**Background**

Schools, small clinics and hobby users need a bench microscope for glass slides that one person can view with both eyes while a camera records the same image. It is a trinocular compound microscope with built-in lighting. Buyers order it in sets and expect years of daily use by untrained hands. We make about 4,000 a year. It is a middle-priced product: cost matters, but a blurred or drifting image loses the sale.

**Goals**

- Magnify 40X to 1000X as delivered, and to 2500X with the buyer's own 25X eyepieces.
- Suit eye spacings of 58 to 72 mm.
- Reach the slide's full width and 60 mm of its length.
- Lower the slide at least 12 mm from focus. A turn of the fine focus moves it 0.4 mm at most.
- Stay nearly in focus when the magnification is changed.
- Running a strong objective into the slide must break neither.
- Let a second person look from across the bench without moving the slide.
- Hold focus with a hand resting on the stage (20 N).

**Constraints**

- Mass up to 4.5 kg. Without camera, it fits a shelf space 450 mm high and 300 mm square, with every part at any point of its travel.
- Supply: 5 V DC, 0.5 A, barrel plug 5.5 x 2.1 mm.
- Objectives: RMS thread 20.32 x 0.706 mm, 45 mm from shoulder to specimen, 160 mm tube length.
- Eyepieces and camera: 23.2 mm tubes. Filters: 32 mm.
- Slides: 75 to 76.2 x 25 to 26 x 1 to 1.2 mm.
- Indoor use at 5 to 40 °C; wiped with 70% ethanol; immersion oil on the slide.
- We are an optical instrument maker. We do not grind glass, and we assemble by hand, with one collimator bench.

## Design

**What the brief asks of the structure**

Dimensions run from the optical axis and the bench. Three loads matter:

- A 20 N hand on the front edge of the stage, which can stand 81.5 mm ahead of the axis.
- A hard twist of 1 N m on the coarse knob against a stop. At the pinion's 4.5 mm pitch radius that is 220 N.
- An objective driven into a slide.

**Stand and stage**

1. **The stage moves, not the head.** A moving head would put the eyepieces, the camera and the user's face on the focus guide. The stage carries only slide and condenser.

2. **Hollow aluminium castings.** A solid iron foot 205 x 165 x 10 mm would weigh 2.4 kg, too much of the 4.5 kg. Base and arm are die cast in A380; the base wall is 2.5 mm. The arm is one casting from foot to bowl, so head, nosepiece and focus guide are machined on one piece. Such a stand is light and tall, so the base is 165 mm wide and its feet stand 144 mm apart. A sideways push at the top of the drawn-out camera tube starts to tip it at 37.7 x 72 / 393 = 6.9 N; with feet 96 mm apart, 36 x 48 / 393 = 4.4 N would do. The front feet stand 60 mm ahead of the axis, because the head hangs forward.

3. **Column close behind the stage.** The focus block's face is at 64 mm; the stage's rear edge comes to 63.5 mm. This keeps the depth inside 300 mm.

4. **Dovetails with brass gibs.** Set screws take up wear, which plain slots could not. The hand puts 20 x 145.5 = 2,910 N mm on the 68 mm carriage, or about 65 N near each end. Two M4 screws hold the stage's lower plate: 20 x 126.5 / 12 = 211 N, about 105 N each.

5. **Rack drives for the slide.** Two coaxial hanging knobs give 70 mm across and 30 mm fore and aft. A slide up to 26 mm wide is covered over its full width. A sprung finger pushes the slide into a fixed corner.

**Two focus speeds on one shaft**

6. **Gears inside a coarse knob.** The coarse pinion, 18 teeth of module 0.5, moves the stage 28.3 mm a turn, so 0.4 mm needs a reduction of about 71. One step from an 11-tooth pinion of module 0.4 would need a wheel 312 mm across. Two steps would need a knob about 80 mm wide. Three steps fit a 49 mm knob: 46/11 x 46/11 x 60/11 = 95.4. The gears ride round with the knob, so a coarse turn takes 96.4 fine turns, or 0.29 mm each.

7. **A slipping sun gear.** The last gear is clamped between two washers by a 60 N spring washer: 2 x 0.15 x 60 x 9.3 = 167 N mm. It stands while the fine knob turns, and slips under the coarse knob or at a stop. At the rack it holds 167 / 4.5 = 37 N.

**Changing objectives without losing the slide**

8. **A turret leaning 20 degrees.** One objective stands upright while the opposite one leans 40 degrees, clear of the slide. A level turret would hang all four over the stage. A ball on a leaf spring drops into a notch every 90 degrees.

9. **Sprung noses on 40X and 100X.** They work 0.6 and 0.3 mm from the specimen. The nose retreats 2 mm, starting at 0.68 N/mm x 4.5 mm = 3.1 N. An adjustable stop screw also ends the stage's rise. Shims under the 10X, 40X and 100X lens cells match their focus.

**Sharing the light between two eyes and a camera**

10. **Sliding eyetubes.** Hinged prism housings would keep the tube length constant, but need two coaxial bearings that stay collimated through their swing. Two flat slides in one dovetail, joined by a forked lever, are simpler to machine. The price is path length: from 75 to 55 mm spacing it changes by 10 mm. Diopter rings on a helix of 14 mm lead make it up.

11. **A round dovetail under the head.** One thumbscrew clamps it; loosened, the head turns full circle for the second viewer. A fixed head would mean turning the whole stand.

12. **An upright camera port on the axis.** The head's roof is at 298 mm, leaving 152 mm under the shelf. The tube rises 83 mm and draws out 12 mm more to focus the camera.

**Light**

13. **A 1 W LED under the deck's lamp housing.** A collector lens, an iris and a condenser passing NA 1.25 serve the 100X objective. The dimmer board must limit the current to about 330 mA. Its circuit is not drawn here, nor is any guard against a wrong adapter. Many 12 V adapters have the same plug and could overheat the board, so before release it must be guarded against overvoltage and reversed polarity. Still to be worked out is an input stage that passes 5 V with little loss, blocks a reversed plug and cuts off a 12 V adapter.

**How the pieces are made at 4,000 a year**

- Die-cast aluminium: base, arm, stage plates, condenser holder, dish, head housing and cover. They need draft, even walls and stock on machined seats.
- Die-cast zinc: gear carriers and control post; their bearings are reamed.
- Sawn or milled bar: guide plate, eye slides, cross slide, gibs. The carriage is sawn from an extrusion. Each keeps one main section along its length.
- Turned: objective barrels, tubes, shafts and thumbscrews, with thread reliefs.
- Hobbed: pinions and the sun gear, with run-out for the hob. The racks are milled.
- Moulded: ABS knobs, grips and lamp housing, with cored hubs; small wheels in acetal and nylon. Brass bushes take the set screws of the fine and stage knobs.
- Laser-cut sheet: bottom cover, slide holder, finger, detent leaf, strap.
- Bought: lenses, prisms, iris, LED, switch, jack, potentiometer, washers, screws.

**Order of assembly**

1. Fit LED, lamp housing and switch to the base.
2. Build clutch, pinion, carriage and gib into the arm; add gears, knobs and rack stop.
3. Fit condenser holder and nosepiece, then the stage with its gibs, controls and slide holder, then the condenser.
4. Screw the arm on from inside the base. Fit jack and dimmer; close the base with cover and feet.
5. Glue the prisms into their milled seats and build the eye guide. Collimate by shifting the eye sockets, which have 0.3 mm each way.
6. Hook the head into the bowl, clamp it, and insert the eyepieces.

**Check against the brief**

- Magnification: met, 40X to 1000X with the 10X eyepieces supplied. The tubes accept 25X eyepieces for 2500X; image quality there is to be tested, but past about 1,000 x NA 1.25 = 1250X no finer detail appears, and the buyer must be told.
- Eye spacing: met, 55 to 75 mm for 58 to 72.
- Slide coverage: met, full width and at least 68 mm of length; the last few millimetres at one end stay out of reach.
- Lowering from focus: met, 11 + 3.8 = 14.8 mm with the thickest slide, for 12. With a 1 mm slide the upper stop lies only 0.1 mm above focus, so it must be set with care.
- Fine focus: met, 0.29 of 0.4 mm a turn.
- Focus kept between objectives: to be tested after shimming.
- Objective into slide: to be tested; the nose presses with 3.1 to 4.4 N within its stroke.
- Second viewer: met, the head turns 360 degrees.
- Hand on the stage: the clutch leaves 17 N for the stage's own weight, but lifting it takes up to 95 / 4.5 = 21 N, friction included. The moving parts have to be weighed, and the clutch spring made stronger if they need it. Holding and sag are to be tested; sag has first to be worked out against the 40X's depth of focus, about 0.001 mm, and the lower plate deepened if it is more.
- Mass: met, 3.8 of 4.5 kg.
- Shelf: met, 393 of 450 mm high with the camera tube drawn out, and about 255 of 300 mm each way with head and stage at their worst.
- Supply: the given plug is met; the draw of about 0.33 A at 5 V depends on the dimmer's circuit and is to be tested. The guard against a wrong adapter is missed.
- Interfaces: met by the RMS ports, 45 mm parfocal distance, 23.2 mm bores, 32.3 mm filter seat and slide corner. A compensating lens corrects for the head's extra 30 mm of path.
- Temperature, ethanol and oil: to be tested. Nothing is watertight.
- Years of daily use: not shown. Pinion teeth and carrier flats have to be worked out for the 1 N m twist, and wear tested over a number of cycles still to be asked of the buyer.
- Cost: not costed; parts and assembly hours must be priced before release.

Weak spots:

- At either end of the eye spacing, only 1.5 mm of diopter travel is left in one direction. With a 25 mm eyepiece that is 1,000 x 1.5 / 25² = 2.4 dioptres; from 58 to 72 mm it is at least twice that.
- With a diopter ring fully out, 4.2 mm of its skirt remains on the socket. If it wobbles on the collimator bench, socket and skirt must be longer.

One stays open: a sideways push of 6.9 N at the top of the drawn-out camera tube starts to tip the stand, and less will do with the eyetubes turned to that side. It is to be tested before release with a camera fitted and the head turned sideways; if it tips too easily, base and feet must be wider.

design.py (build123d, millimetres) builds the pieces and their assembly, and ends with product, the parts list, where each made piece names the folder of its shop programs. Its other words: bodies: what moves as one, the first standing still; joins: how the copies of a body hold; joints: a tree, each at 0 in the pose drawn; stops: copies that meet at the end of a range; loops: pins that close a linkage; couples: gears, screws, belts and cables; followers: pushed along until they touch; springs: their two ends; cables: drawn only; order: each copy with the way it comes from, and how far; show: about six seconds of the product at work; along: threaded on before the wire is fixed; pushed: stays until it is moved on; yearly: how many are made in a year; spec: the ratings, loads, sizes and flows of such a product. Part 1 of 4:

FILE: design.py
"""Trinocular compound microscope. The optical axis is the z axis, and the arm stands toward +x."""
from functools import cache
from math import acos, asin, cos, degrees, hypot, pi, radians, sin, tan

from build123d import *


CUT = Mode.SUBTRACT
UP, DOWN, REAR, FRONT, FAR, NEAR = (0, 0, 1), (0, 0, -1), (1, 0, 0), (-1, 0, 0), (0, 1, 0), (0, -1, 0)
SIDES = (-1, 1)
PLAY = 0.05  # running fits and glue lines
FILM = 0.01  # the grease in a guide whose gib is set
GIB_T, GIB_ROOM = 2.5, 2.7  # a gib, and what its groove is widened by
STOCK = 0.5  # on cast faces that are machined
WAVE, SHIM = 0.5, 0.5  # a wave washer as fitted; a slip or clutch washer
PITCH = {2: 0.4, 2.5: 0.45, 3: 0.5, 4: 0.7, 5: 0.8}
DOVETAIL = tan(radians(30))  # 60 degree guides
TICK = 0.15  # depth of the engraved scales
ACROSS = Plane.XZ  # outlines in (x, z); its normal is -y


# ---------------------------------------------------------------- features
def polar(r, angle, *z):
    return (r * cos(radians(angle)), r * sin(radians(angle)), *z)


def slope(angle):
    return tan(radians(angle))


def mirrored(half):
    """An outline that is symmetric about the x axis, from its +y half."""
    return [*((x, -y, *r) for x, y, *r in half), *reversed(half)]


def outline(points):
    """A face that looks up, through corners (x, y) or (x, y, radius)."""
    if sum(a[0] * b[1] - b[0] * a[1] for a, b in zip(points, [*points[1:], points[0]])) < 0:
        points = points[::-1]
    corners = []
    for before, (x, y, *r), after in zip([points[-1], *points], points, [*points[1:], points[0]]):
        at = Vector(x, y)
        a, b = ((Vector(p[:2]) - at).normalized() for p in (before, after))
        half = radians(a.get_angle(b) / 2)
        corners.append([at + a * (r[0] / tan(half)), at + (a + b).normalized() * (r[0] / sin(half) - r[0]), at + b * (r[0] / tan(half))] if r else [at])
    edges = []
    for corner, following in zip(corners, [*corners[1:], corners[0]]):
        edges += [Edge.make_three_point_arc(*corner)] if len(corner) == 3 else []
        edges += [Edge.make_line(corner[-1], following[0])]
    return Face(Wire(edges))


def inset(points, by):
    """The corners of an anticlockwise outline, moved inward."""
    moved = []
    for before, (x, y, *r), after in zip([points[-1], *points], points, [*points[1:], points[0]]):
        a, b = (Vector(UP).cross(step).normalized() for step in (Vector(x, y) - Vector(before[:2]), Vector(after[:2]) - Vector(x, y)))
        at = Vector(x, y) + (a + b) * (by / (1 + a.dot(b)))
        moved.append((at.X, at.Y, *r))
    return moved


def prism(points, start, end, draft=0, on=Plane.XY, mode=Mode.ADD, blend=0):
    """Extrudes an outline from start to end, narrowing by the draft; blend rounds the edges at the end."""
    way = 1 if end > start else -1
    face, length = outline([(x, way * y, *r) for x, y, *r in points]), (0, 0, abs(end - start))
    solid = Solid.extrude_taper(face, length, draft) if draft else Solid.extrude(face, length)
    if blend:
        solid = solid.fillet(blend, solid.faces().sort_by(Axis.Z)[-1].edges())
    return add(Plane(on.offset(start).origin, on.x_dir, on.z_dir * way) * solid, mode=mode)


def block(x, y, z, draft=0, r=0, on=Plane.XY, mode=Mode.ADD, blend=0):
    corner = (r,) if r else ()
    return prism([(x[i], y[j], *corner) for i, j in ((0, 0), (1, 0), (1, 1), (0, 1))], *z, draft, on, mode, blend)


def pin(at, d, start, end, draft=0, on=Plane.XY, mode=Mode.ADD):
    """A round boss or hole from start to end, narrowing by the draft."""
    length, base = abs(end - start), Plane(on.from_local_coords((*at, start)), z_dir=on.z_dir * (end - start))
    return add(Solid.make_cone(d / 2, d / 2 - length * slope(draft), length, base) if draft else Solid.make_cylinder(d / 2, length, base), mode=mode)


def revolved(outside, inside=(), mode=Mode.ADD):
    """A body about z from two rows of (diameter, z), both rising."""
    inside = inside or [(0, outside[0][1]), (0, outside[-1][1])]
    section = outline([(d / 2, z, *r) for d, z, *r in [*outside, *reversed(inside)]])
    return revolve(ACROSS * section, Axis.Z, mode=mode)


def tube(d, z0, z1):
    return [(d, z0), (d, z1)]


def dome(d, z, height):
    """A spherical cap that stands on z."""
    radius = (d * d / 4 + height * height) / (2 * abs(height))
    with BuildPart(mode=Mode.PRIVATE) as cap:
        with Locations((0, 0, z + height - radius * height / abs(height))):
            Sphere(radius)
        split(bisect_by=Plane.XY.offset(z), keep=Keep.TOP if height > 0 else Keep.BOTTOM)
    return cap.part


def knurl(d, z0, z1, count, depth=0.3):
    """Straight knurl on a band of diameter d."""
    half = pi * d / count * 0.4
    groove = [(d / 2 - depth, 0), (d / 2, -half), (d / 2 + 0.2, -half), (d / 2 + 0.2, half), (d / 2, half)]
    add([Solid.extrude(Pos(0, 0, z0) * Rot(0, 0, 360 * k / count) * outline(groove), (0, 0, z1 - z0)) for k in range(count)], mode=CUT)


def flutes(start, end, count, width, depth):
    """Round flutes along a tapered knob, between two (diameter, z); they open toward the end."""
    r = (width**2 / 4 + depth**2) / (2 * depth)
    a, b = (Vector(d / 2 + r - depth, 0, z) for d, z in (start, end))
    flute = Solid.make_cone(r, r + 0.2, (b - a).length + 1, Plane(a, z_dir=b - a))
    add([flute.rotate(Axis.Z, 360 * (k + 0.5) / count) for k in range(count)], mode=CUT)


def gear(module, teeth, z0, z1, shift=0, backlash=0.04):
    """An involute spur gear of 20 degrees, with a tooth on +x."""
    pitch, pressure = module * teeth / 2, radians(20)
    base, root, tip = pitch * cos(pressure), pitch - module * (1.25 - shift), pitch + module * (1 + shift)
    involute = lambda r: tan(a := acos(min(base / r, 1))) - a
    half = lambda r: degrees((module * (pi / 2 + 2 * shift * tan(pressure)) - backlash) / (2 * pitch) + involute(pitch) - involute(r))
    flank = [root, (root + tip) / 2, tip]
    edges = []
    for at in (360 * k / teeth for k in range(teeth)):
        rise, fall = ([polar(r, at + side * half(r)) for r in flank] for side in SIDES)
        edges += [Edge.make_three_point_arc(*rise), Edge.make_line(rise[2], fall[2]), Edge.make_three_point_arc(*fall[::-1]),
                  Edge.make_line(fall[0], polar(root, at + 360 / teeth - half(root)))]
    extrude(Plane.XY.offset(z0) * Face(Wire(edges)), z1 - z0, dir=UP)


def gear_d(module, teeth, shift=0):
    return module * (teeth + 2 + 2 * shift)


def ticks(first, step, count, tick):
    """A scale of V grooves on a face that looks up; every fifth is longer. tick: the way and length of a short one."""
    starts = [Vector(first) + Vector(step) * k for k in range(count)]
    return [(a, a + Vector(tick) * (1 if k % 5 else 1.5)) for k, a in enumerate(starts)]


def engrave(lines, depth=TICK):
    vee = outline([(0, -depth), (depth, 0), (-depth, 0)])
    add([Solid.extrude(Plane(a, x_dir=Vector(UP).cross(b - a), z_dir=b - a) * vee, b - a) for a, b in lines], mode=CUT)


def drilled(at, along, d, depth, **more):
    return dict(at=tuple(at), along=tuple(along), d=d, depth=depth, **more)


def tapped(at, along, size, length):
    return drilled(at, along, round(size - PITCH[size], 2), length + 2 * PITCH[size], tap=size, tap_depth=length)


def sunk(at, along, size, depth):
    """Clearance hole for an ISO 10642 screw."""
    return drilled(at, along, round(size * 1.12, 1), depth, countersink=round(2.24 * size, 2))


def holes(rows):
    tools = []
    for h in rows:
        d, depth = h.get("ream", h["d"]), h["depth"]
        side = [(h["tap"], 0), (h["tap"], h["tap_depth"]), (d, h["tap_depth"])] if "tap" in h else [(d, 0)]
        if "countersink" in h:
            side = [(h["countersink"], 0), (d, (h["countersink"] - d) / 2)]
        section = outline([(0, -0.5), (side[0][0] / 2, -0.5), *((d / 2, z) for d, z in side), (d / 2, depth), (0, depth + 0.3 * d)])
        tools.append(Plane(h["at"], z_dir=h["along"]) * Solid.revolve(ACROSS * section, 360, Axis.Z))
    add(tools, mode=CUT)


def into(at, along):
    """The place of a screw whose shank points along."""
    return Plane(at, z_dir=-Vector(along)).location


def seats(rows, back=0):
    """Places of the screws of these holes, their heads standing back from the mouths."""
    return [into(Vector(h["at"]) - Vector(h["along"]) * back, h["along"]) for h in rows]


def thread(male, d, pitch, start, end):
    return {"male": male, "d": d, "pitch": pitch, "from": start, "to": end}


# A gib runs along x from the corner of its groove's mouth, and lies in -z with its back toward +y. Its screws stand in dimples at spots, a level under the mouth.
DIMPLE = 0.5


def gib_section(depth, **more):
    return [(d * DOVETAIL + t, -d) for d, t in ((depth[0], 0), (depth[0], GIB_T), (depth[1], GIB_T), (depth[1], 0))]


def gib_axes(spots, level, lean=0, **more):
    """Planes on the gib's back, looking along its screws."""
    return [Plane((x, level * DOVETAIL + GIB_T, -level), z_dir=Vector(NEAR).rotate(Axis.X, lean)) for x in spots]


def dimples(size, **gib):
    return [drilled(p.offset(-1).origin, p.z_dir, size + 0.1, 1 + DIMPLE) for p in gib_axes(**gib)]


def gib_taps(place, size, wall, **gib):
    return [tapped(p.offset(-wall).origin, p.z_dir, size, wall + 2) for p in (Plane(place * p.location) for p in gib_axes(**gib))]


def in_dimples(d, back, place, size, **gib):
    """Places that stand back from where a tip of diameter d bears in the dimples."""
    return [place * into(p.offset(DIMPLE + 0.3 * (size + 0.1 - d) - back).origin, p.z_dir) for p in gib_axes(**gib)]


def gib_strip(ends, scale=(), **gib):
    with BuildPart() as strip:
        prism(gib_section(**gib), *ends, on=Plane.YZ)
        holes(dimples(**gib))
        if scale:
            engrave(scale)
    return strip.part


# ---------------------------------------------------------------- base and lamp
FOOT_H, COVER_T = 6, 0.91
BASE_Z, DECK_Z, BASE_WALL, BASE_DRAFT = FOOT_H + COVER_T, 41, 2.5, 2
BASE_PLAN = mirrored([(-80, 25, 4), (-76, 28.5, 4), (-69.77, 82.5, 4), (112.19, 82.5, 4), (120.5, 28.5, 4), (125.5, 25, 4)])
BASE_W, BASE_REAR = -BASE_PLAN[2][1], BASE_PLAN[5][0]
WING_Z, WING_SLOPE, SPINE_W = 33.45, 4, 23.5
NOSE_X, NOSE_SLOPE = -56, 11
FEET = [(x, side * 72) for x in (-60, 97) for side in SIDES]
VENT_X, VENT_W, VENT_PITCH = (44, 60), 3, 9
WHEEL_AT, WHEEL_D, WHEEL_Z, WHEEL_SLOT = (40, -65), 36, (21.3, 24.7), (28, 4.8)
BOARD_Z, BOARD_T, BOARD_HOLE = 10.5, 1.6, 3.2
BOARD_X, BOARD_Y, BOARD_SCREWS = (-29, 29), (-12, 43), [(-25, 10), (25, 10)]  # about the potentiometer
JACK_Z = 25.5
LOW_STOP_X, FOCUS_DOWN, FOCUS_UP = 78, 11, 4.1
CARRIAGE_Z = (54, 122)
LAMP_D, LAMP_H, LAMP_WALL, LAMP_SCREW_R = (50, 44.5), 39, 2.2, 17.5
COLLECTOR_D, COLLECTOR_Z = 34, 34
LED_SCREW_R, LED_T = 8.5, 1.6


def wing_z(y):
    return WING_Z + (BASE_W - abs(y)) * slope(WING_SLOPE)


SWITCH = Pos(-3.5, -44, wing_z(-44)) * Rot(WING_SLOPE, 0, 0)
JACK = Pos(BASE_REAR - (JACK_Z - BASE_Z) * slope(BASE_DRAFT), 0, JACK_Z) * Rot(0, 90 - BASE_DRAFT, 0)
ARM_FEET = [(67.8, -17.8), (67.8, 17.8), (117.5, 0)]
BOARD_POSTS = [(WHEEL_AT[0] + x, WHEEL_AT[1] + y) for x, y in BOARD_SCREWS]
FOOT_HOLES = [tapped((*p, BASE_Z), UP, 3, 6) for p in FEET]
BOARD_HOLES = [tapped((*p, BOARD_Z + BOARD_T), UP, 3, 6) for p in BOARD_POSTS]
LED_HOLES = [tapped((side * LED_SCREW_R, 0, DECK_Z), DOWN, 2.5, 6) for side in SIDES]
LAMP_HOLES = [drilled((0, side * LAMP_SCREW_R, DECK_Z), DOWN, 2.5, 4) for side in SIDES]
ARM_HOLES = [drilled((*p, DECK_Z), DOWN, 4.5, 4) for p in ARM_FEET]
LEAD_AT, LEAD_HOLE = (8, -13), 6
BASE_HOLES = [*FOOT_HOLES, *BOARD_HOLES, *LED_HOLES, *LAMP_HOLES, *ARM_HOLES, drilled((*LEAD_AT, DECK_Z), DOWN, LEAD_HOLE, 4),
              drilled(JACK.position, -Plane(JACK).z_dir, 8.2, 3)]


@cache
def base_body(wall=0):
    """The outside of the base, or the room under its wall."""
    shoulder = SPINE_W + 3.5 - wall / 2
    roof = [(BASE_W + 1, 0), (BASE_W + 1, wing_z(BASE_W + 1) - wall), (shoulder, wing_z(shoulder) - wall), (SPINE_W - wall / 2, DECK_Z - wall)]
    with BuildPart() as body:
        prism(inset(BASE_PLAN, wall), BASE_Z, DECK_Z + 2, BASE_DRAFT)
        prism(roof + [(-y, z) for y, z in reversed(roof)], -90, 130, on=Plane.YZ, mode=Mode.INTERSECT)
        split(bisect_by=Plane((NOSE_X, 0, DECK_Z - wall), z_dir=(-slope(NOSE_SLOPE), 0, 1)), keep=Keep.BOTTOM)
        if wall:
            fillet(body.edges().filter_by(lambda e: e.bounding_box().min.Z > BASE_Z + 1 and abs(e.center().Y) > 30), 1)
    return body.part


@cache
def cast_base():
    with BuildPart() as base:
        add(base_body())
        add(base_body(BASE_WALL), mode=CUT)
        for p, z in [*((p, BASE_Z) for p in FEET), *((p, BOARD_Z + BOARD_T) for p in BOARD_POSTS)]:
            pin(p, 7.6, wing_z(p[1]) - 1.5, z, 1.5)
        for h in LED_HOLES:
            pin(h["at"][:2], 6, DECK_Z - 1, DECK_Z - 4.5, 1.5)
        pin((LOW_STOP_X, 0), 8, DECK_Z, CARRIAGE_Z[0] - FOCUS_DOWN, 3)
        for k in range(-2, 3):
            block(VENT_X, (k * VENT_PITCH - VENT_W / 2, k * VENT_PITCH + VENT_W / 2), (DECK_Z - BASE_WALL, DECK_Z), mode=CUT)
        x, y, z = SWITCH.position
        block((x - 9.6, x + 9.6), (y - 6.5, y + 6.6), (z - 4, z + 1), mode=CUT)  # rocker switch, 19.2 x 13
    return base.part


def make_base():
    with BuildPart() as base:
        add(cast_base())
        x, z = WHEEL_AT[0], sum(WHEEL_Z) / 2
        block((x - WHEEL_SLOT[0] / 2, x + WHEEL_SLOT[0] / 2), (z - WHEEL_SLOT[1] / 2, z + WHEEL_SLOT[1] / 2), (BASE_W - 4, BASE_W), r=1.25, on=ACROSS, mode=CUT)
        holes(BASE_HOLES)
    return base.part


def make_bottom_cover():
    with BuildPart() as cover:
        with BuildSketch():
            add(outline(inset(BASE_PLAN, 0.8)))
            with Locations(*FEET):
                Circle(3.4 / 2, mode=CUT)
            with GridLocations(0, VENT_PITCH, 1, 5):  # air for the lamp
                SlotOverall(40, VENT_W, mode=CUT)
        extrude(amount=COVER_T)
    return cover.part


def lamp_d(z):
    return LAMP_D[0] + (LAMP_D[1] - LAMP_D[0]) * z / LAMP_H


def make_lamp_housing():
    ledge = COLLECTOR_Z - LAMP_WALL
    with BuildPart() as housing:
        revolved([(LAMP_D[0] + 1, 0), (lamp_d(1.5), 1.5), (LAMP_D[1], LAMP_H, 0.6)],
                 [(LAMP_D[0] - 2 * LAMP_WALL, 0), (lamp_d(ledge) - 2 * LAMP_WALL, ledge), (COLLECTOR_D - 5, ledge), (COLLECTOR_D - 5, COLLECTOR_Z),
                  (COLLECTOR_D + 0.3, COLLECTOR_Z), (COLLECTOR_D + 0.4, COLLECTOR_Z + 1), (LAMP_D[1] - 4.2, COLLECTOR_Z + 1), (LAMP_D[1] - 4, LAMP_H)])
        for side in SIDES:  # screw posts
            pin((0, side * LAMP_SCREW_R), 5, ledge, 0, 0.5)
            pin((0, side * LAMP_SCREW_R), 1.8, 0, 8, 0.5, mode=CUT)
    return housing.part


POT_TOP, POT_FLAT, POT_SHAFT = 6.8, 1.5, 15  # 9 mm potentiometer with a 6 mm D shaft
WHEEL_HUB = (19.5, 27)


def d_bore(d, flat, z0, z1, draft=0):
    """A bore with a flat toward +x."""
    with BuildSketch(Plane.XY.offset(z0)) as bore:
        Circle(d / 2)
        split(bisect_by=Plane.YZ.offset(flat), keep=Keep.BOTTOM)
    extrude(bore.sketch, z1 - z0, taper=draft, mode=CUT)


def make_thumbwheel():
    with BuildPart() as wheel:
        revolved([(WHEEL_D, WHEEL_Z[0]), (WHEEL_D - 0.2, WHEEL_Z[1])])
        flutes((WHEEL_D, WHEEL_Z[0] - 0.1), (WHEEL_D - 0.2, WHEEL_Z[1]), 60, 1, 0.4)
        for z, end in zip(WHEEL_Z, WHEEL_HUB):
            pin((0, 0), 10, z, end, 1)
        d_bore(5.95, POT_FLAT, *WHEEL_HUB)
    return wheel.part


def make_dimmer_board():
    with BuildPart() as board:
        block(BOARD_X, BOARD_Y, (0, BOARD_T))
        for p in BOARD_SCREWS:
            pin(p, BOARD_HOLE, 0, BOARD_T, mode=CUT)
        for side in SIDES:  # for the potentiometer's lugs
            pin((-0.5, side * 4.4), 2, 0, BOARD_T, mode=CUT)
    return board.part


# ---------------------------------------------------------------- arm
COLUMN_X, COLUMN_W, KNEE_Z = (81, 122.5), 16.5, (189, 197)
NECK_SLOPE = (33, 26)  # underside, top
BLOCK_X, BLOCK_W, BLOCK_TOP = (64, 117.5), 22, 145.5
BOWL_D, BOWL_Z, NECK_D = 57.5, (214, 246), 28
HEAD_SEAT_D, HEAD_SEAT_Z, BOWL_FLOOR = 44, 233, 218
FOCUS_X, FOCUS_Z, SLEEVE_D = 95, 92, 15
GUIDE_W, GUIDE_DEPTH, GUIDE_CUTTER = 10, 7.5, 16
FOCUS_GUIDE = Plane((BLOCK_X[0], 0, 0), x_dir=UP, z_dir=FRONT)
FOCUS_GIB = dict(place=FOCUS_GUIDE.location * Pos(0, GUIDE_W - GIB_ROOM), depth=(0.3, 6.4), ends=(43, 128), spots=(58, 85, 112), level=3.3, size=3, wall=10.3)
KEY_Y, KEYWAY = 20.5, (2.1, 10.5)  # the pin that keeps the sleeve from turning; its notch: width, reach
STOP_X, CLAMP_Z, CLAMP_ANGLE = 71, 238, -60
LIGHT_D, DISH_SCREW_R = 15, 10.7
DISH_SCREWS = [polar(DISH_SCREW_R, a) for a in (0, 120, 240)]
STOP_PLATE_X, STOP_PLATE_Z = (BLOCK_X[0], COLUMN_X[0]), (BLOCK_TOP - 6, BLOCK_TOP)
STOP_PLATE_HOLES = [*(sunk((*p, BLOCK_TOP), DOWN, 3, 7) for p in ARM_FEET[:2]), tapped((STOP_X, 0, BLOCK_TOP), DOWN, 3, 7.5)]
ARM_TAPS = [*(tapped((*p, DECK_Z), UP, 4, 9) for p in ARM_FEET), *(tapped((*p, STOP_PLATE_Z[0]), DOWN, 3, 7) for p in ARM_FEET[:2]),
            *(tapped(polar(BOWL_D / 2, CLAMP_ANGLE + a, CLAMP_Z), polar(-1, CLAMP_ANGLE + a, 0), size, 8.5) for a, size in ((0, 4), (120, 3), (240, 3))),
            *(drilled((*p, BOWL_FLOOR), DOWN, 2.9, 5) for p in DISH_SCREWS), *gib_taps(**FOCUS_GIB)]


def neck_z(x, side):
    """Height of the neck's underside (0) or top (1)."""
    return KNEE_Z[side] + (COLUMN_X[side] - x) * slope(NECK_SLOPE[side])


@cache
def arm_cores():
    """The rooms in the column, under the neck and in the bowl."""
    foot, roof = DECK_Z - 10, Plane((COLUMN_X[1], 0, KNEE_Z[1] - 4.5), z_dir=(slope(NECK_SLOPE[1]), 0, 1))
    with BuildPart() as column:
        prism(mirrored([(55, 9.5), (64, 9.5), (70, 12.8), (70, 15), (71.3, 16.3), (71.3, 18.8, 2), (113, 18.8, 2.5), (113, 5)]), foot, STOP_PLATE_Z[0] + 0.8, 0.7)
        prism(mirrored([(84, 13.8, 3), (119.5, 13.8, 2.5), (119.5, 6.5, 2.5), (114, 2.5, 3)]), foot, KNEE_Z[1] + 16, 0.55)
        split(bisect_by=roof, keep=Keep.BOTTOM)
    with BuildPart() as neck:
        prism(mirrored([(18, 14), (62.8, 14, 3), (62.8, 8), (64.6, 8), (74, 13), (78.5, 13, 3)]), KNEE_Z[0] - 1, BOWL_Z[1], 1.2)
        split(bisect_by=roof, keep=Keep.BOTTOM)
    with BuildPart() as bowl:
        revolved([(LIGHT_D - 1.5, BOWL_Z[0] - 1), (LIGHT_D - 1, BOWL_FLOOR), (29, BOWL_FLOOR, 1), (HEAD_SEAT_D - 4, 228, 8), (HEAD_SEAT_D - 1, BOWL_Z[1] + 1)])
    return column.part, neck.part, bowl.part


@cache
def cast_arm():
    foot, top = DECK_Z - 1, BOWL_Z[1] + STOCK
    with BuildPart() as half:
        side = [(COLUMN_X[0], foot), (COLUMN_X[1], foot), (COLUMN_X[1], KNEE_Z[1], 3), (25, neck_z(25, 1)), (8, neck_z(25, 1)), (8, neck_z(8, 0)), (COLUMN_X[0], KNEE_Z[0], 4)]
        prism(side, 0, COLUMN_W, 1, ACROSS)
        fillet(half.faces().sort_by(Axis.Y)[0].edges().filter_by(lambda e: e.bounding_box().max.Z > DECK_Z and e.center().X > 12), 1.5)
        with BuildPart() as focus_block:
            front, seat = BLOCK_X[0] - 0.8, STOP_PLATE_Z[0] + 0.8
            prism([(front, foot), (BLOCK_X[1], foot), (BLOCK_X[1], BLOCK_TOP, 3), (COLUMN_X[0], BLOCK_TOP), (COLUMN_X[0], seat), (front, seat)], 0, BLOCK_W, 1, ACROSS)
            fillet(focus_block.faces().sort_by(Axis.Y)[0].edges().filter_by(lambda e: e.center().Z > DECK_Z and e.center().X > COLUMN_X[0] + 1), 1.5)
    column, neck, bowl = arm_cores()
    with BuildPart() as arm:
        add([half.part, half.part.mirror(Plane.XZ)])
        add([column, neck], mode=CUT)
        revolved([(NECK_D, BOWL_Z[0] - STOCK), (BOWL_D - 2, BOWL_Z[0] + 9, 20), (BOWL_D, top)])
        add(bowl, mode=CUT)
    return arm.part


def guide_cut(half_w, depth, span, cutter, on, gib=0):
    """What a dovetail cutter takes: half_w wide at the mouth, along x of the plane, whose normal points out of the guide; gib: more toward +y."""
    w = half_w + depth * DOVETAIL
    block(span, (-w, w + gib), (-depth, 0), 30, cutter / 2, on, CUT)


def make_arm():
    with BuildPart() as arm:
        add(cast_arm())
        block((-50, 150), (-50, 50), (DECK_Z, BOWL_Z[1]), mode=Mode.INTERSECT)
        block((50, BLOCK_X[0]), (-30, 30), (DECK_Z, BLOCK_TOP + 1), mode=CUT)
        pin((0, 0), 40, BOWL_Z[0] - 1, BOWL_Z[0], mode=CUT)
        block((50, STOP_PLATE_X[1]), (-30, 30), STOP_PLATE_Z, mode=CUT)
        guide_cut(GUIDE_W, GUIDE_DEPTH, (20, 160), GUIDE_CUTTER, FOCUS_GUIDE)
        pin((FOCUS_X, FOCUS_Z), SLEEVE_D, -BLOCK_W, BLOCK_W, on=ACROSS, mode=CUT)
        block((FOCUS_X, FOCUS_X + KEYWAY[1]), (FOCUS_Z - KEYWAY[0] / 2, FOCUS_Z + KEYWAY[0] / 2), (KEY_Y - 1.3, BLOCK_W), r=0.8, on=ACROSS, mode=CUT)
        pin((0, 0), HEAD_SEAT_D, HEAD_SEAT_Z, BOWL_Z[1], mode=CUT)
        pin((0, 0), LIGHT_D, BOWL_Z[0], BOWL_FLOOR, mode=CUT)
        holes(ARM_TAPS)
    return arm.part


def make_focus_gib():
    return gib_strip(**FOCUS_GIB)


def make_stop_plate():
    with BuildPart() as plate:
        block(STOP_PLATE_X, (-BLOCK_W, BLOCK_W), STOP_PLATE_Z)
        holes(STOP_PLATE_HOLES)
    return plate.part


# Knurled screws: z = 0 is the tip.
STOP_SCREW = [(2.3, 0), (3, 0.35), (3, 26), (2.3, 26), (2.3, 27), (8, 27), (8, 35), (7, 35.5)]
LOCK_NUT = [(7.4, 0), (8, 0.3), (8, 5.2), (7.4, 5.5)]
THUMBSCREW = [(2.3, 0), (3, 0.35), (3, 5), (2.3, 5), (2.3, 6), (6, 6), (6, 7.5), (8.5, 7.5), (8.5, 12.5), (6, 13.3)]
HEAD_SCREW = [(2.8, 0), (4, 0.6), (4, 14.2), (3, 14.2), (3, 15.5), (8.5, 15.5), (8.5, 30.5), (7.4, 32.5), (4.8, 33.9), (2, 34.5)]
KNURLS = {"stop screw": (8, 27, 35, 24), "lock nut": (8, 0.3, 5.2, 24), "thumbscrew": (8.5, 7.5, 12.5, 20), "head screw": (8.5, 15.5, 30.5, 28)}
LOCK_NUT_HOLE = [tapped((0, 0, 0), UP, 3, 7)]


def knurled_screw(profile, band, bore=()):
    with BuildPart() as screw:
        revolved(profile)
        knurl(*KNURLS[band])
        if bore:
            holes(bore)
    return screw.part


def make_stop_screw():
    return knurled_screw(STOP_SCREW, "stop screw")


def make_lock_nut():
    return knurled_screw(LOCK_NUT, "lock nut", LOCK_NUT_HOLE)


def make_thumbscrew():
    return knurled_screw(THUMBSCREW, "thumbscrew")


def make_head_screw():
    return knurled_screw(HEAD_SCREW, "head screw")


# ---------------------------------------------------------------- racks and carriage
RACK_M = 0.5
RACK_PITCH = pi * RACK_M
FOCUS_TEETH, STAGE_TEETH, CONDENSER_TEETH = 18, 18, 14
FOCUS_R, STAGE_R, CONDENSER_R = (RACK_M * z / 2 for z in (FOCUS_TEETH, STAGE_TEETH, CONDENSER_TEETH))
# A rack runs along z with its teeth toward +x and its pitch line on x = 0. gaps: the first and last, in pitches from z = 0.
FOCUS_RACK = dict(depth=4, width=8, ends=(-20, 24), gaps=(-6, 10), holes=[sunk((RACK_M, 0, z), FRONT, 2.5, 5) for z in (-16, 20)])
CONDENSER_RACK = dict(depth=3.5, width=6, ends=(-22, 12), gaps=(-8, 2), holes=[drilled((RACK_M, 0, z), FRONT, 2.9, 5) for z in (-18, 7)])
X_RACK = dict(depth=8, width=3.5, ends=(-17, 65), gaps=(-10, 41), holes=[sunk((-4.2, -1.75, z), FAR, 2, 5) for z in (6, 56)])
Y_RACK = dict(depth=17, width=3, ends=(-28, 22), gaps=(-16.5, 12.5), holes=[drilled((-13, 1.5, z), NEAR, 3.4, 4) for z in (-22, 16)])


def rack(depth, width, ends, gaps, **drilling):
    half = lambda x: RACK_PITCH / 4 + 0.02 + x * slope(20)
    root = -1.25 * RACK_M
    teeth = [(x, (gaps[0] + k) * RACK_PITCH + side * half(x)) for k in range(round(gaps[1] - gaps[0]) + 1) for side, x in ((-1, RACK_M), (-1, root), (1, root), (1, RACK_M))]
    with BuildPart() as bar:
        prism([(RACK_M - depth, ends[0]), (RACK_M, ends[0]), *teeth, (RACK_M, ends[1]), (RACK_M - depth, ends[1])], -width / 2, width / 2, on=ACROSS)
        holes(drilling["holes"])
    return bar.part


def make_focus_rack():
    return rack(**FOCUS_RACK)


def make_condenser_rack():
    return rack(**CONDENSER_RACK)


def make_x_rack():
    return rack(**X_RACK)


def make_y_rack():
    return rack(**Y_RACK)


CONDENSER_X, CONDENSER_Z = 38, 91  # the condenser's pinion
CARRIAGE_X, CARRIAGE_W, TONGUE_W = (50, BLOCK_X[0] - FILM), 17, 5
TONGUE_X = FOCUS_X - FOCUS_R + RACK_M - FOCUS_RACK["depth"]
SLIDE_X, SLIDE_W = CONDENSER_X + CONDENSER_R - RACK_M + CONDENSER_RACK["depth"], 8.5  # the condenser's dovetail
TAIL_X, TAIL_W = BLOCK_X[0] + GUIDE_DEPTH - 1, (GUIDE_W - FILM, GUIDE_W - FILM - GIB_ROOM)  # the far flank leaves room for the gib
STAGE_SCREWS = [(57, -11.5), (57, 11.5)]
CARRIAGE_HOLES = [*(tapped((*p, CARRIAGE_Z[1]), DOWN, 4, 11) for p in STAGE_SCREWS),
                  *(tapped((TONGUE_X, 0, FOCUS_Z + h["at"][2]), FRONT, 2.5, 7) for h in FOCUS_RACK["holes"]),
                  *(tapped((SLIDE_X, 0, CONDENSER_Z + h["at"][2]), REAR, 2.5, 6) for h in CONDENSER_RACK["holes"])]


def carriage_section(stock=0):
    (front, rear), (near, far) = CARRIAGE_X, TAIL_W
    half = lambda w: [(SLIDE_X, SLIDE_W + stock + (front - SLIDE_X) * DOVETAIL), (front - stock, SLIDE_W + stock * (1 + DOVETAIL)), (front - stock, CARRIAGE_W),
                      (rear + stock, CARRIAGE_W), (rear + stock, w + stock * DOVETAIL), (TAIL_X, w + (TAIL_X - rear) * DOVETAIL), (TAIL_X, TONGUE_W), (TONGUE_X, TONGUE_W)]
    return [*((x, -y) for x, y in half(near + stock)), *reversed(half(far + stock))]


def make_carriage():
    with BuildPart() as carriage:
        prism(carriage_section(), *CARRIAGE_Z)
        holes(CARRIAGE_HOLES)
    return carriage.part


# ---------------------------------------------------------------- focus drive
# Along z of these pieces, 0 is the middle of the arm and +z is the near side. In a knob, 0 is the rim next to the arm.
# The tension collar draws the sleeve's flange against the sun gear, which lies between two clutch washers that hold about 170 N mm; lifting the stage takes 60 to 95.
# The sun stands while a fine knob is turned (0.29 mm a turn), and slips when the stage meets a stop, or a coarse knob is turned: the fine knobs' spring washers then lock the train.
# No spring bears on the pinion, so the stage's weight keeps every mesh and journal on one flank, going up and going down.
FINE_M, SECOND_M, FINE_PINION, FINE_WHEEL, SUN_TEETH, FINE_SHIFT = 0.4, 0.3, 11, 46, 60, 0.35
FINE_STEP, SUN_STEP, FINE_BACKLASH, FINE_PLAY = FINE_WHEEL / FINE_PINION, SUN_TEETH / FINE_PINION, 0.02, 0.03
INPUT_R, OUTPUT_R, SECOND_SPAN = (module * (FINE_PINION + teeth) / 2 for module, teeth in ((FINE_M, FINE_WHEEL), (FINE_M, SUN_TEETH), (SECOND_M, FINE_WHEEL)))
PLANET_ANGLE = degrees(acos((INPUT_R**2 + OUTPUT_R**2 - SECOND_SPAN**2) / (2 * INPUT_R * OUTPUT_R))) / 2
KNOB_D, KNOB_H, KNOB_BORE = (49, 47), 25.5, (44.5, 43.2)
NEAR_KNOB, FAR_KNOB = BLOCK_W + 0.5, -BLOCK_W - 3.5
SUN_END, WEB, HUB_Z, HUB_FLAT, NUT_TOP = 3, (5.5, 8), 4.75, 3.3, 12
WHEEL_2, WHEEL_1, PLATE_Z, PLATE_T = (12.2, 14.8), (15.1, 17.6), 18, 1.9
KNOB_WEB = (PLATE_Z + PLATE_T, PLATE_Z + PLATE_T + 2)
PLATE_SCREWS, POST_SPIGOT, POST_PLAY = [polar(16.5, a) for a in (80, 180, 280)], 4.5, 0.15
INPUT_AT, OUTPUT_AT = polar(INPUT_R, -PLANET_ANGLE), polar(OUTPUT_R, PLANET_ANGLE)
STUB_D, JOURNAL_D, FINE_D = 2.5, 3, 3.5
PINION_ENDS, PINION_SEATS = ((FAR_KNOB - z, NEAR_KNOB + z) for z in (NUT_TOP, HUB_Z))
SLEEVE_ENDS, COLLAR_THREAD = (PINION_SEATS[0] + PLAY, PINION_SEATS[1] - PLAY), (14, 0.75)
SUN_Z = (BLOCK_W + SHIM, NEAR_KNOB + SUN_END)
SLEEVE_BORE, CLUTCH_D, WINDOW = 10.5, 22, (5.5, 3.4)  # window: half its length, and its floor from the axis
FOCUS_SLEEVE = [(13.2, SLEEVE_ENDS[0]), (14, SLEEVE_ENDS[0] + 0.4), (14, -BLOCK_W - 1.3), (13, -BLOCK_W - 1.3), (13, -BLOCK_W), (SLEEVE_D - 0.6, -BLOCK_W),
                *tube(SLEEVE_D - FINE_PLAY, -BLOCK_W + 0.3, SUN_Z[1] + SHIM), *tube(CLUTCH_D, SUN_Z[1] + SHIM, SLEEVE_ENDS[1])]
FOCUS_SLEEVE_BORE = tube(SLEEVE_BORE, *SLEEVE_ENDS)
KEY_HOLE = [drilled((SLEEVE_D / 2, 0, KEY_Y), FRONT, 1.8, 3.5, ream=1.98)]
SUN_BORE = tube(SLEEVE_D, *SUN_Z)
PINION_FACE, PINION_NECK = (-4, 4), (7.4, 14)
FOCUS_PINION = [(7.2, PINION_ENDS[0]), *tube(8, PINION_ENDS[0] + 0.4, PINION_SEATS[0]), *tube(SLEEVE_BORE - FINE_PLAY, PINION_SEATS[0], -PINION_NECK[1]),
                *tube(PINION_NECK[0], -PINION_NECK[1], PINION_FACE[0]), *tube(gear_d(RACK_M, FOCUS_TEETH), *PINION_FACE), *tube(PINION_NECK[0], PINION_FACE[1], PINION_NECK[1]),
                *tube(SLEEVE_BORE - FINE_PLAY, PINION_NECK[1], PINION_SEATS[1]), *tube(8, PINION_SEATS[1], PINION_ENDS[1] - 0.4), (7.2, PINION_ENDS[1])]
FOCUS_PINION_BORE = tube(4.7, *PINION_ENDS)
PINION_THREADS = [(True, 8, 0.75, end, end - side * 4.8) for side, end in zip(SIDES, PINION_ENDS)]
COLLAR = [(44, 0), (44, 2.5), (24, 2.5), (24, 6.5)]
COLLAR_BORE = tube(COLLAR_THREAD[0], 0, COLLAR[-1][1])
COLLAR_HOLES = [drilled(polar(22, a, 1.25), polar(-1, a, 0), 1.5, 4) for a in range(0, 360, 90)]  # for the tension key


def without(profile, teeth):
    """A turned profile with the band that is hobbed taken down under the roots."""
    return [(d - 3, z) if d == teeth else (d, z) for d, z in profile]


def make_focus_sleeve():
    with BuildPart() as sleeve:
        revolved(FOCUS_SLEEVE, FOCUS_SLEEVE_BORE)
        block((-10, -WINDOW[1]), (-10, 10), (-WINDOW[0], WINDOW[0]), mode=CUT)
        holes(KEY_HOLE)
    return sleeve.part


def make_sun_gear():
    with BuildPart() as sun:
        gear(FINE_M, SUN_TEETH, *SUN_Z, -FINE_SHIFT, FINE_BACKLASH)
        revolved(SUN_BORE, mode=CUT)
    return sun.part


def make_focus_pinion():
    with BuildPart() as pinion:
        revolved(without(FOCUS_PINION, gear_d(RACK_M, FOCUS_TEETH)))
        gear(RACK_M, FOCUS_TEETH, *PINION_FACE)
        revolved(FOCUS_PINION_BORE, mode=CUT)
        for span in zip(PINION_SEATS, PINION_ENDS):
            block((HUB_FLAT, 5), (-5, 5), span, mode=CUT)
    return pinion.part


def make_tension_collar():
    with BuildPart() as collar:
        revolved(COLLAR, COLLAR_BORE)
        holes(COLLAR_HOLES)
    return collar.part


def make_coarse_knob():
    """A shell, screwed on the gear carrier."""
    with BuildPart() as knob:
        revolved([(KNOB_D[0], 0), (KNOB_D[1], KNOB_H, 1.2)], [(KNOB_BORE[0], 0), (KNOB_BORE[1], KNOB_WEB[0]), (14, KNOB_WEB[0]), (14, KNOB_WEB[1]), (42.6, KNOB_WEB[1]), (42.8, KNOB_H)])
        flutes((KNOB_D[0] - 0.2, 3), (KNOB_D[1], KNOB_H), 16, 2.6, 0.6)
        for p in PLATE_SCREWS:
            pin(p, 2.9, *KNOB_WEB, mode=CUT)
    return knob.part


CARRIER_D = 41
BEARINGS = [(INPUT_AT, STUB_D, 4.8, WHEEL_2[0] - 0.4), (OUTPUT_AT, JOURNAL_D, 6.5, WHEEL_2[0] - 0.1)]  # place, bore, boss, top
CARRIER_HOLES = [*(drilled((*p, z), DOWN, d - 0.2, z - WEB[0] + 1, ream=d) for p, d, _, z in BEARINGS),
                 *(tapped((*p, KNOB_WEB[0] - 0.2), DOWN, 2.5, 8.6) for p in PLATE_SCREWS)]


@cache
def cast_gear_carrier():
    with BuildPart() as carrier:
        pin((0, 0), CARRIER_D, *WEB, 1.5)
        pin((0, 0), 14, WEB[0], HUB_Z, 2)
        for p, _, d, top in BEARINGS:
            pin(p, d, WEB[1], top, 1.5)
        for p in PLATE_SCREWS:
            pin(p, 6.4, WEB[1], PLATE_Z, 1.5)
            pin(p, POST_SPIGOT - POST_PLAY, PLATE_Z, KNOB_WEB[0] - 0.2)
        d_bore(8 + PLAY, HUB_FLAT + FINE_PLAY, HUB_Z, WEB[1])
    return carrier.part


def make_gear_carrier():
    with BuildPart() as carrier:
        add(cast_gear_carrier())
        holes(CARRIER_HOLES)
    return carrier.part


PLATE_HOLES = [drilled((*p, PLATE_T), DOWN, d - 0.2, 3, ream=d) for p, d in (((0, 0), FINE_D), (INPUT_AT, STUB_D), *((p, POST_SPIGOT) for p in PLATE_SCREWS))]


def make_gear_plate():
    with BuildPart() as plate:
        pin((0, 0), KNOB_BORE[1] - 0.4, 0, PLATE_T)
        holes(PLATE_HOLES)
    return plate.part


def make_input_gear():
    with BuildPart() as cluster:
        revolved([*tube(STUB_D - 0.05, WHEEL_2[0] - 3, WHEEL_1[1]), *tube(3.5, WHEEL_1[1], PLATE_Z - 0.1), *tube(STUB_D - 0.05, PLATE_Z - 0.1, PLATE_Z + PLATE_T - 0.1)])
        gear(SECOND_M, FINE_PINION, WHEEL_2[0] - 0.3, WHEEL_1[0], FINE_SHIFT)
        gear(FINE_M, FINE_WHEEL, *WHEEL_1, -FINE_SHIFT)
    return cluster.part


FINE_PINION_D, OUTPUT_FACE = gear_d(FINE_M, FINE_PINION, FINE_SHIFT), (0.1, WEB[0] - PLAY)
OUTPUT_KNURL = (2.85, WHEEL_2[0], WHEEL_2[1] - 0.4, 14, 0.1)
OUTPUT_SPINDLE = [*tube(FINE_PINION_D, *OUTPUT_FACE), *tube(JOURNAL_D - FINE_PLAY, OUTPUT_FACE[1], WHEEL_2[0] - 0.4), *tube(*OUTPUT_KNURL[:3]), (2.4, WHEEL_2[1])]


def make_output_pinion():
    with BuildPart() as pinion:
        revolved(without(OUTPUT_SPINDLE, FINE_PINION_D))
        gear(FINE_M, FINE_PINION, *OUTPUT_FACE, FINE_SHIFT, FINE_BACKLASH)
        knurl(*OUTPUT_KNURL)
    return pinion.part


def make_output_gear():
    with BuildPart() as wheel:
        gear(SECOND_M, FINE_WHEEL, *WHEEL_2, -FINE_SHIFT)
        pin((0, 0), OUTPUT_KNURL[0] - 0.08, *WHEEL_2, mode=CUT)
    return wheel.part


FINE_HUB, FINE_END, FINE_SET, FINE_FLAT = PLATE_Z + PLATE_T + WAVE, 38, 33, 1.35
FINE_JOINT, FINE_FACE = 8, (WHEEL_1[0] - 0.2, PLATE_Z - 0.2)

FINE_SPINDLE = [(1.6, FINE_JOINT - 5), (2.02, FINE_JOINT - 4.5), (2.02, FINE_JOINT), *tube(FINE_D - PLAY, FINE_JOINT, FINE_FACE[0]), *tube(FINE_PINION_D, *FINE_FACE),
                *tube(FINE_D - PLAY, FINE_FACE[1], FINE_END)]
FINE_KNURL = (FINE_SPINDLE[1][0], FINE_JOINT - 4.5, FINE_JOINT - 1.5, 12, 0.1)
FINE_SHAFT = (FAR_KNOB - FINE_END, NEAR_KNOB + FINE_JOINT)
FINE_SHAFT_D = FINE_D - 0.1
FINE_SHAFT_HOLE = [drilled((0, 0, FINE_SHAFT[1]), DOWN, 1.8, 6.5, ream=2)]
FINE_FLAT_L = 9


def make_fine_pinion():
    with BuildPart() as pinion:
        revolved(without(FINE_SPINDLE, FINE_PINION_D))
        gear(FINE_M, FINE_PINION, *FINE_FACE, FINE_SHIFT)
        knurl(*FINE_KNURL)
        block((FINE_FLAT, 3), (-3, 3), (FINE_END - FINE_FLAT_L, FINE_END), mode=CUT)
    return pinion.part


def make_fine_shaft():
    with BuildPart() as shaft:
        revolved(tube(FINE_SHAFT_D, *FINE_SHAFT))
        holes(FINE_SHAFT_HOLE)
        block((FINE_FLAT, 3), (-3, 3), (FINE_SHAFT[0], FINE_SHAFT[0] + FINE_FLAT_L), mode=CUT)
    return shaft.part


# The small knobs are pressed on knurled brass bushes, which take the set screws
FINE_BUSH = dict(d=8.5, bore=FINE_D, ends=(FINE_HUB, FINE_END), screw=FINE_SET)


def bush_profile(d, bore, ends, screw):
    return [(d - 0.5, ends[0]), *tube(d + 0.08, ends[0] + 0.5, ends[1] - 0.5), (d - 0.5, ends[1])], tube(bore, *ends)


def bush_knurl(d, bore, ends, screw):
    band = (ends[0] + 1, screw - 2.5) if screw > sum(ends) / 2 else (screw + 2.5, ends[1] - 1)
    return (d + 0.08, *band, round(3 * d), 0.2)


def bush_tap(d, bore, ends, screw):
    return [tapped((d / 2, 0, screw), FRONT, 3, (d - bore) / 2 + 1.6)]


def bush_seat(knob_d, d, bore, ends, screw):
    """The holes in a knob for its bush and for the key."""
    return [drilled((0, 0, ends[0]), UP, d, ends[1] - ends[0]), drilled((knob_d / 2, 0, screw), FRONT, 3.3, (knob_d - d) / 2 + 1)]


def knob_bush(**bush):
    with BuildPart() as sleeve:
        revolved(*bush_profile(**bush))
        knurl(*bush_knurl(**bush))
        holes(bush_tap(**bush))
    return sleeve.part


def make_fine_bush():
    return knob_bush(**FINE_BUSH)


FINE_DISC, FINE_GRIP, FINE_TOP = (40.5, KNOB_H - 1.2, KNOB_H + 1), (23, 20.5), 45.5
FINE_KNOB_HOLES = bush_seat(FINE_GRIP[0], **FINE_BUSH)


@cache
def moulded_fine_knob():
    d, back, face = FINE_DISC
    with BuildPart() as knob:
        revolved([(d, back), (d - 0.2, face, 0.6), (FINE_GRIP[0], face), (FINE_GRIP[1], FINE_TOP, 0.8)], [(FINE_GRIP[0] - 4.4, back), (FINE_GRIP[1] - 4.2, FINE_TOP - 2.2), (0, FINE_TOP - 2.2), (0, FINE_TOP)])
        flutes((FINE_GRIP[0], face + 0.5), (FINE_GRIP[1], FINE_TOP), 40, 0.8, 0.2)
        pin((0, 0), FINE_BUSH["d"] + 4, FINE_TOP - 2.2, FINE_HUB, 0.5)
        pin((0, 0), FINE_BUSH["d"] - 0.3, FINE_HUB, FINE_TOP - 2.2, 0.5, mode=CUT)
    return knob.part


def make_fine_knob():
    with BuildPart() as knob:
        add(moulded_fine_knob())
        holes(FINE_KNOB_HOLES)
    return knob.part


# ---------------------------------------------------------------- stage
STAGE_X, STAGE_W, STAGE_Z, STAGE_WALL = (-59.5, 55.5), 62.5, (128.5, 146), 3
Y_TRAVEL, X_TRAVEL = (-22, 8), (-56, 14)
OPENING_X, OPENING_R = (-24, 16), 16
RAIL_W, RAIL_H, RAIL_X = 22.5, 4.5, (-42, 49)  # the fore and aft dovetail
LOWER_W, LOWER_X, LOWER_TOP, CONDENSER_HOLE = 37, (-43, 63), STAGE_Z[0] - FILM, 34
LANDS = (-28.6, 28.6 + GIB_ROOM)  # the ribs that the stage rides on
VERNIER_X, VERNIER_W = -29, 15
CROSS_X, CROSS_Z, CROSS_Y = (35, 47.5), (141, STAGE_Z[1] + 0.2), (-68, 62)
CONTROL_X, CONTROL_Y = 30.5, -51
CHANNEL_X, CHANNEL_Z = (33.5, 43.5), 137  # room for the cross slide's rack
X_PINION_Z, POCKET_D = (137.1, 139.9), 11
RELIEF_D, RELIEF_Z = 27.5, 140  # room for the condenser when the stage is forward
CONTROL_SCREWS = [(side * 13, -5) for side in SIDES]
Y_STOP, X_STOP = (-5, -32.5), (47, -42)
THUMB_AT = [(41, -11), (41, 39)]
Y_RACK_AT = Pos(CONTROL_X, CONTROL_Y + STAGE_R, CARRIAGE_Z[1] - Y_RACK["width"] / 2) * Plane((0, 0, 0), x_dir=NEAR, z_dir=REAR).location
X_RACK_AT = Pos(CONTROL_X + STAGE_R, CONTROL_Y, CROSS_Z[0] + FILM - X_RACK["width"] / 2) * Plane((0, 0, 0), x_dir=FRONT, z_dir=FAR).location


def on_rack(place, hole):
    return tuple((place * Pos(hole["at"])).position)[:2]


LOWER_SCREWS = [sunk((*p, LOWER_TOP), DOWN, 4, 7) for p in STAGE_SCREWS]
Y_STOP_HOLE = tapped((*Y_STOP, CARRIAGE_Z[1]), UP, 3, 8)
Y_RACK_HOLES = [tapped((*on_rack(Y_RACK_AT, h), CARRIAGE_Z[1]), UP, 3, 8) for h in Y_RACK["holes"]]
LOWER_HOLES = [*LOWER_SCREWS, Y_STOP_HOLE, *Y_RACK_HOLES]
Y_VERNIER = ticks((VERNIER_X - 4.5, -STAGE_W - 0.5, STAGE_Z[1]), (0.9, 0, 0), 11, (0, -2.5, 0))
Y_SCALE = ticks((-44, -STAGE_W + 1, STAGE_Z[1]), REAR, 41, (0, 2, 0))
X_VERNIER = ticks((CROSS_X[1] - 0.3, 9.5, CROSS_Z[1]), (0, 0.9, 0), 11, (-2, 0, 0))
Y_GUIDE = Plane((0, 0, STAGE_Z[0]), x_dir=FRONT, z_dir=DOWN)
Y_GIB = dict(place=Y_GUIDE.location * Pos(0, RAIL_W), depth=(0.2, 4.8), ends=(-46, 26), spots=(-38, -10, 18), level=3, size=2.5, wall=4.8, lean=8)  # a key reaches its screws from under the skirt
X_GIB = dict(place=Plane((CROSS_X[1], 0, STAGE_Z[1]), x_dir=NEAR, z_dir=UP).location, depth=(0, 4.9), ends=(-61, 61), spots=range(-52, 53, 26), level=2.4, size=2.5, wall=3.9,
             scale=ticks((48, 0.2, 0), FRONT, 81, (0, 1.4, 0)))  # the strip with the cross scale


@cache
def cast_lower_plate():
    bottom, top = CARRIAGE_Z[1] - STOCK, LOWER_TOP
    a, b, w = VERNIER_X - VERNIER_W / 2, VERNIER_X + VERNIER_W / 2, RAIL_W + RAIL_H * DOVETAIL + STOCK
    post = [(a, -STAGE_W - 10, 7), (b, -STAGE_W - 10, 7)]
    with BuildPart() as plate:
        prism([(LOWER_X[0], LOWER_W, 3), (LOWER_X[0], -LOWER_W, 3), (a, -LOWER_W, 2), *post, (b, -LOWER_W, 2), (LOWER_X[1] - 10, -LOWER_W, 3), (LOWER_X[1], -CARRIAGE_W, 3),
               (LOWER_X[1], CARRIAGE_W, 3), (LOWER_X[1] - 10, LOWER_W, 3)], bottom, top - STOCK, 1.5)
        prism([(a + 0.2, -STAGE_W - 0.2), *((x + 0.2 * s, y + 0.2, r - 0.2) for (x, y, r), s in zip(post, (1, -1))), (b - 0.2, -STAGE_W - 0.2)], top - STOCK, STAGE_Z[1], 0.7)
        block((LOWER_X[0] + 0.5, LOWER_X[1] - 0.5), (-CARRIAGE_W, CARRIAGE_W), (top - STOCK, top), 2, 2)
        block((LOWER_X[0] + 0.5, RAIL_X[1] + 1), LANDS, (top - STOCK, top + STOCK), 2, 2)
        block(RAIL_X, (-w, w), (top, top + RAIL_H), 2, 2)
        block((RAIL_X[0] + 4, RAIL_X[1] - 4), (-20, 20), (bottom, top + 1.5), 3, 3, mode=CUT, blend=0.8)
        pin((VERNIER_X, -STAGE_W - 5), 5.5, bottom, STAGE_Z[1] - 3, 1.5, mode=CUT)
        pin((0, 0), CONDENSER_HOLE, top + 1.5, top + RAIL_H, mode=CUT)
    return plate.part


def make_lower_plate():
    top, w = LOWER_TOP, RAIL_W - FILM
    with BuildPart() as plate:
        add(cast_lower_plate())
        split(bisect_by=Plane.XY.offset(CARRIAGE_Z[1]), keep=Keep.TOP)
        for side in SIDES:
            prism([(side * w, top), (side * LOWER_W, top), (side * LOWER_W, top + 6), (side * (w + 6 * DOVETAIL), top + 6)], *LOWER_X, on=Plane.YZ, mode=CUT)
        for x in zip(RAIL_X, LOWER_X):
            block(x, (-RAIL_W, RAIL_W), (top, top + 1), mode=CUT)
        holes(LOWER_HOLES)
        engrave(Y_VERNIER)
    return plate.part


CONTROL_HOLES = [tapped((CONTROL_X + x, CONTROL_Y + y, STAGE_Z[0]), UP, 3, 6) for x, y in CONTROL_SCREWS]
X_STOP_HOLE = tapped((*X_STOP, CHANNEL_Z + 0.5), UP, 2, 4.5)
STAGE_HOLES = [*CONTROL_HOLES, X_STOP_HOLE, *gib_taps(**Y_GIB), *gib_taps(**X_GIB)]
Y_GUIDE_SPAN, STAGE_CUTTER = (RAIL_X[0] - Y_TRAVEL[1] - 5, 70), 12
SKIRT_NOTCH = ((-43, -35), 3.5)  # across, high


@cache
def stage_body():
    with BuildPart() as body:
        block(STAGE_X, (-STAGE_W, STAGE_W), (STAGE_Z[0] - STOCK, STAGE_Z[1] + STOCK), 1, 5)
    return body.part


@cache
def cast_stage():
    """A tray, open below."""
    bottom, top, w = STAGE_Z[0] - STOCK, STAGE_Z[1], STAGE_W - STAGE_WALL
    deck, front, rear, rail = top - STAGE_WALL, STAGE_X[0] + STAGE_WALL, STAGE_X[1] - STAGE_WALL, RAIL_W - STOCK - 0.4
    with BuildPart() as stage:
        add(stage_body())
        for y in ((-w, LANDS[0]), (-rail, rail + GIB_ROOM), (LANDS[1], w)):
            block((front, CHANNEL_X[0] - 3), y, (bottom, deck), 2, 2, mode=CUT, blend=0.8)
            block((CHANNEL_X[0] - 8, rear + 6 * (y[0] == -rail)), (y[0] + 0.1, y[1] - 0.1), (bottom, CHANNEL_Z - 3), 2, 2, mode=CUT)
            block((CHANNEL_X[1] + 1, rear - 0.3), (y[0] + 0.5, y[1] - 0.5), (CHANNEL_Z - 3, X_STOP_HOLE["at"][2]), 3, 2, mode=CUT, blend=0.4)
        block((STAGE_X[0] - 1, front + 1), SKIRT_NOTCH[0], (bottom, STAGE_Z[0] + SKIRT_NOTCH[1]), 2, mode=CUT)
        for travel, side in zip(Y_TRAVEL, (1, -1)):  # the stop screw runs between these two
            x = Y_STOP[0] - travel + side * (1.5 + 1.1)
            block((x - 1.5, x + 1.5), (-w - 1, LANDS[0] + 2), (deck, STAGE_Z[0] + 0.5), 2)
        block((CONTROL_X - 7.5, CONTROL_X + 3), (-w - 2, CONTROL_Y + 8.5), (deck, X_PINION_Z[0] - 1), 3, 1.5)
        pin((CONTROL_X, CONTROL_Y), POCKET_D - 1, CHANNEL_Z - 3, X_PINION_Z[1], 3, mode=CUT)
        for x, y in CONTROL_SCREWS:
            block((CONTROL_X + x - 3.7, CONTROL_X + x + 3.7), (-w - 2, CONTROL_Y + y + 3.7), (CHANNEL_Z + 1 if x > 0 else deck, bottom), 2, 1.5)
        block((CROSS_X[0] + STOCK, CROSS_X[1] + GIB_ROOM - STOCK), (-70, 70), (top + STOCK, CROSS_Z[0] + STOCK), 3, mode=CUT)
        block((CHANNEL_X[0] + 2.6, CHANNEL_X[1] - STOCK), (-70, 70), (CROSS_Z[0] + STOCK, CHANNEL_Z + STOCK), 3, mode=CUT)
        block((OPENING_X[0] - OPENING_R, OPENING_X[1] + OPENING_R), (-OPENING_R, OPENING_R), (bottom, top + STOCK), 1.5, OPENING_R - 0.5, mode=CUT)
    return stage.part
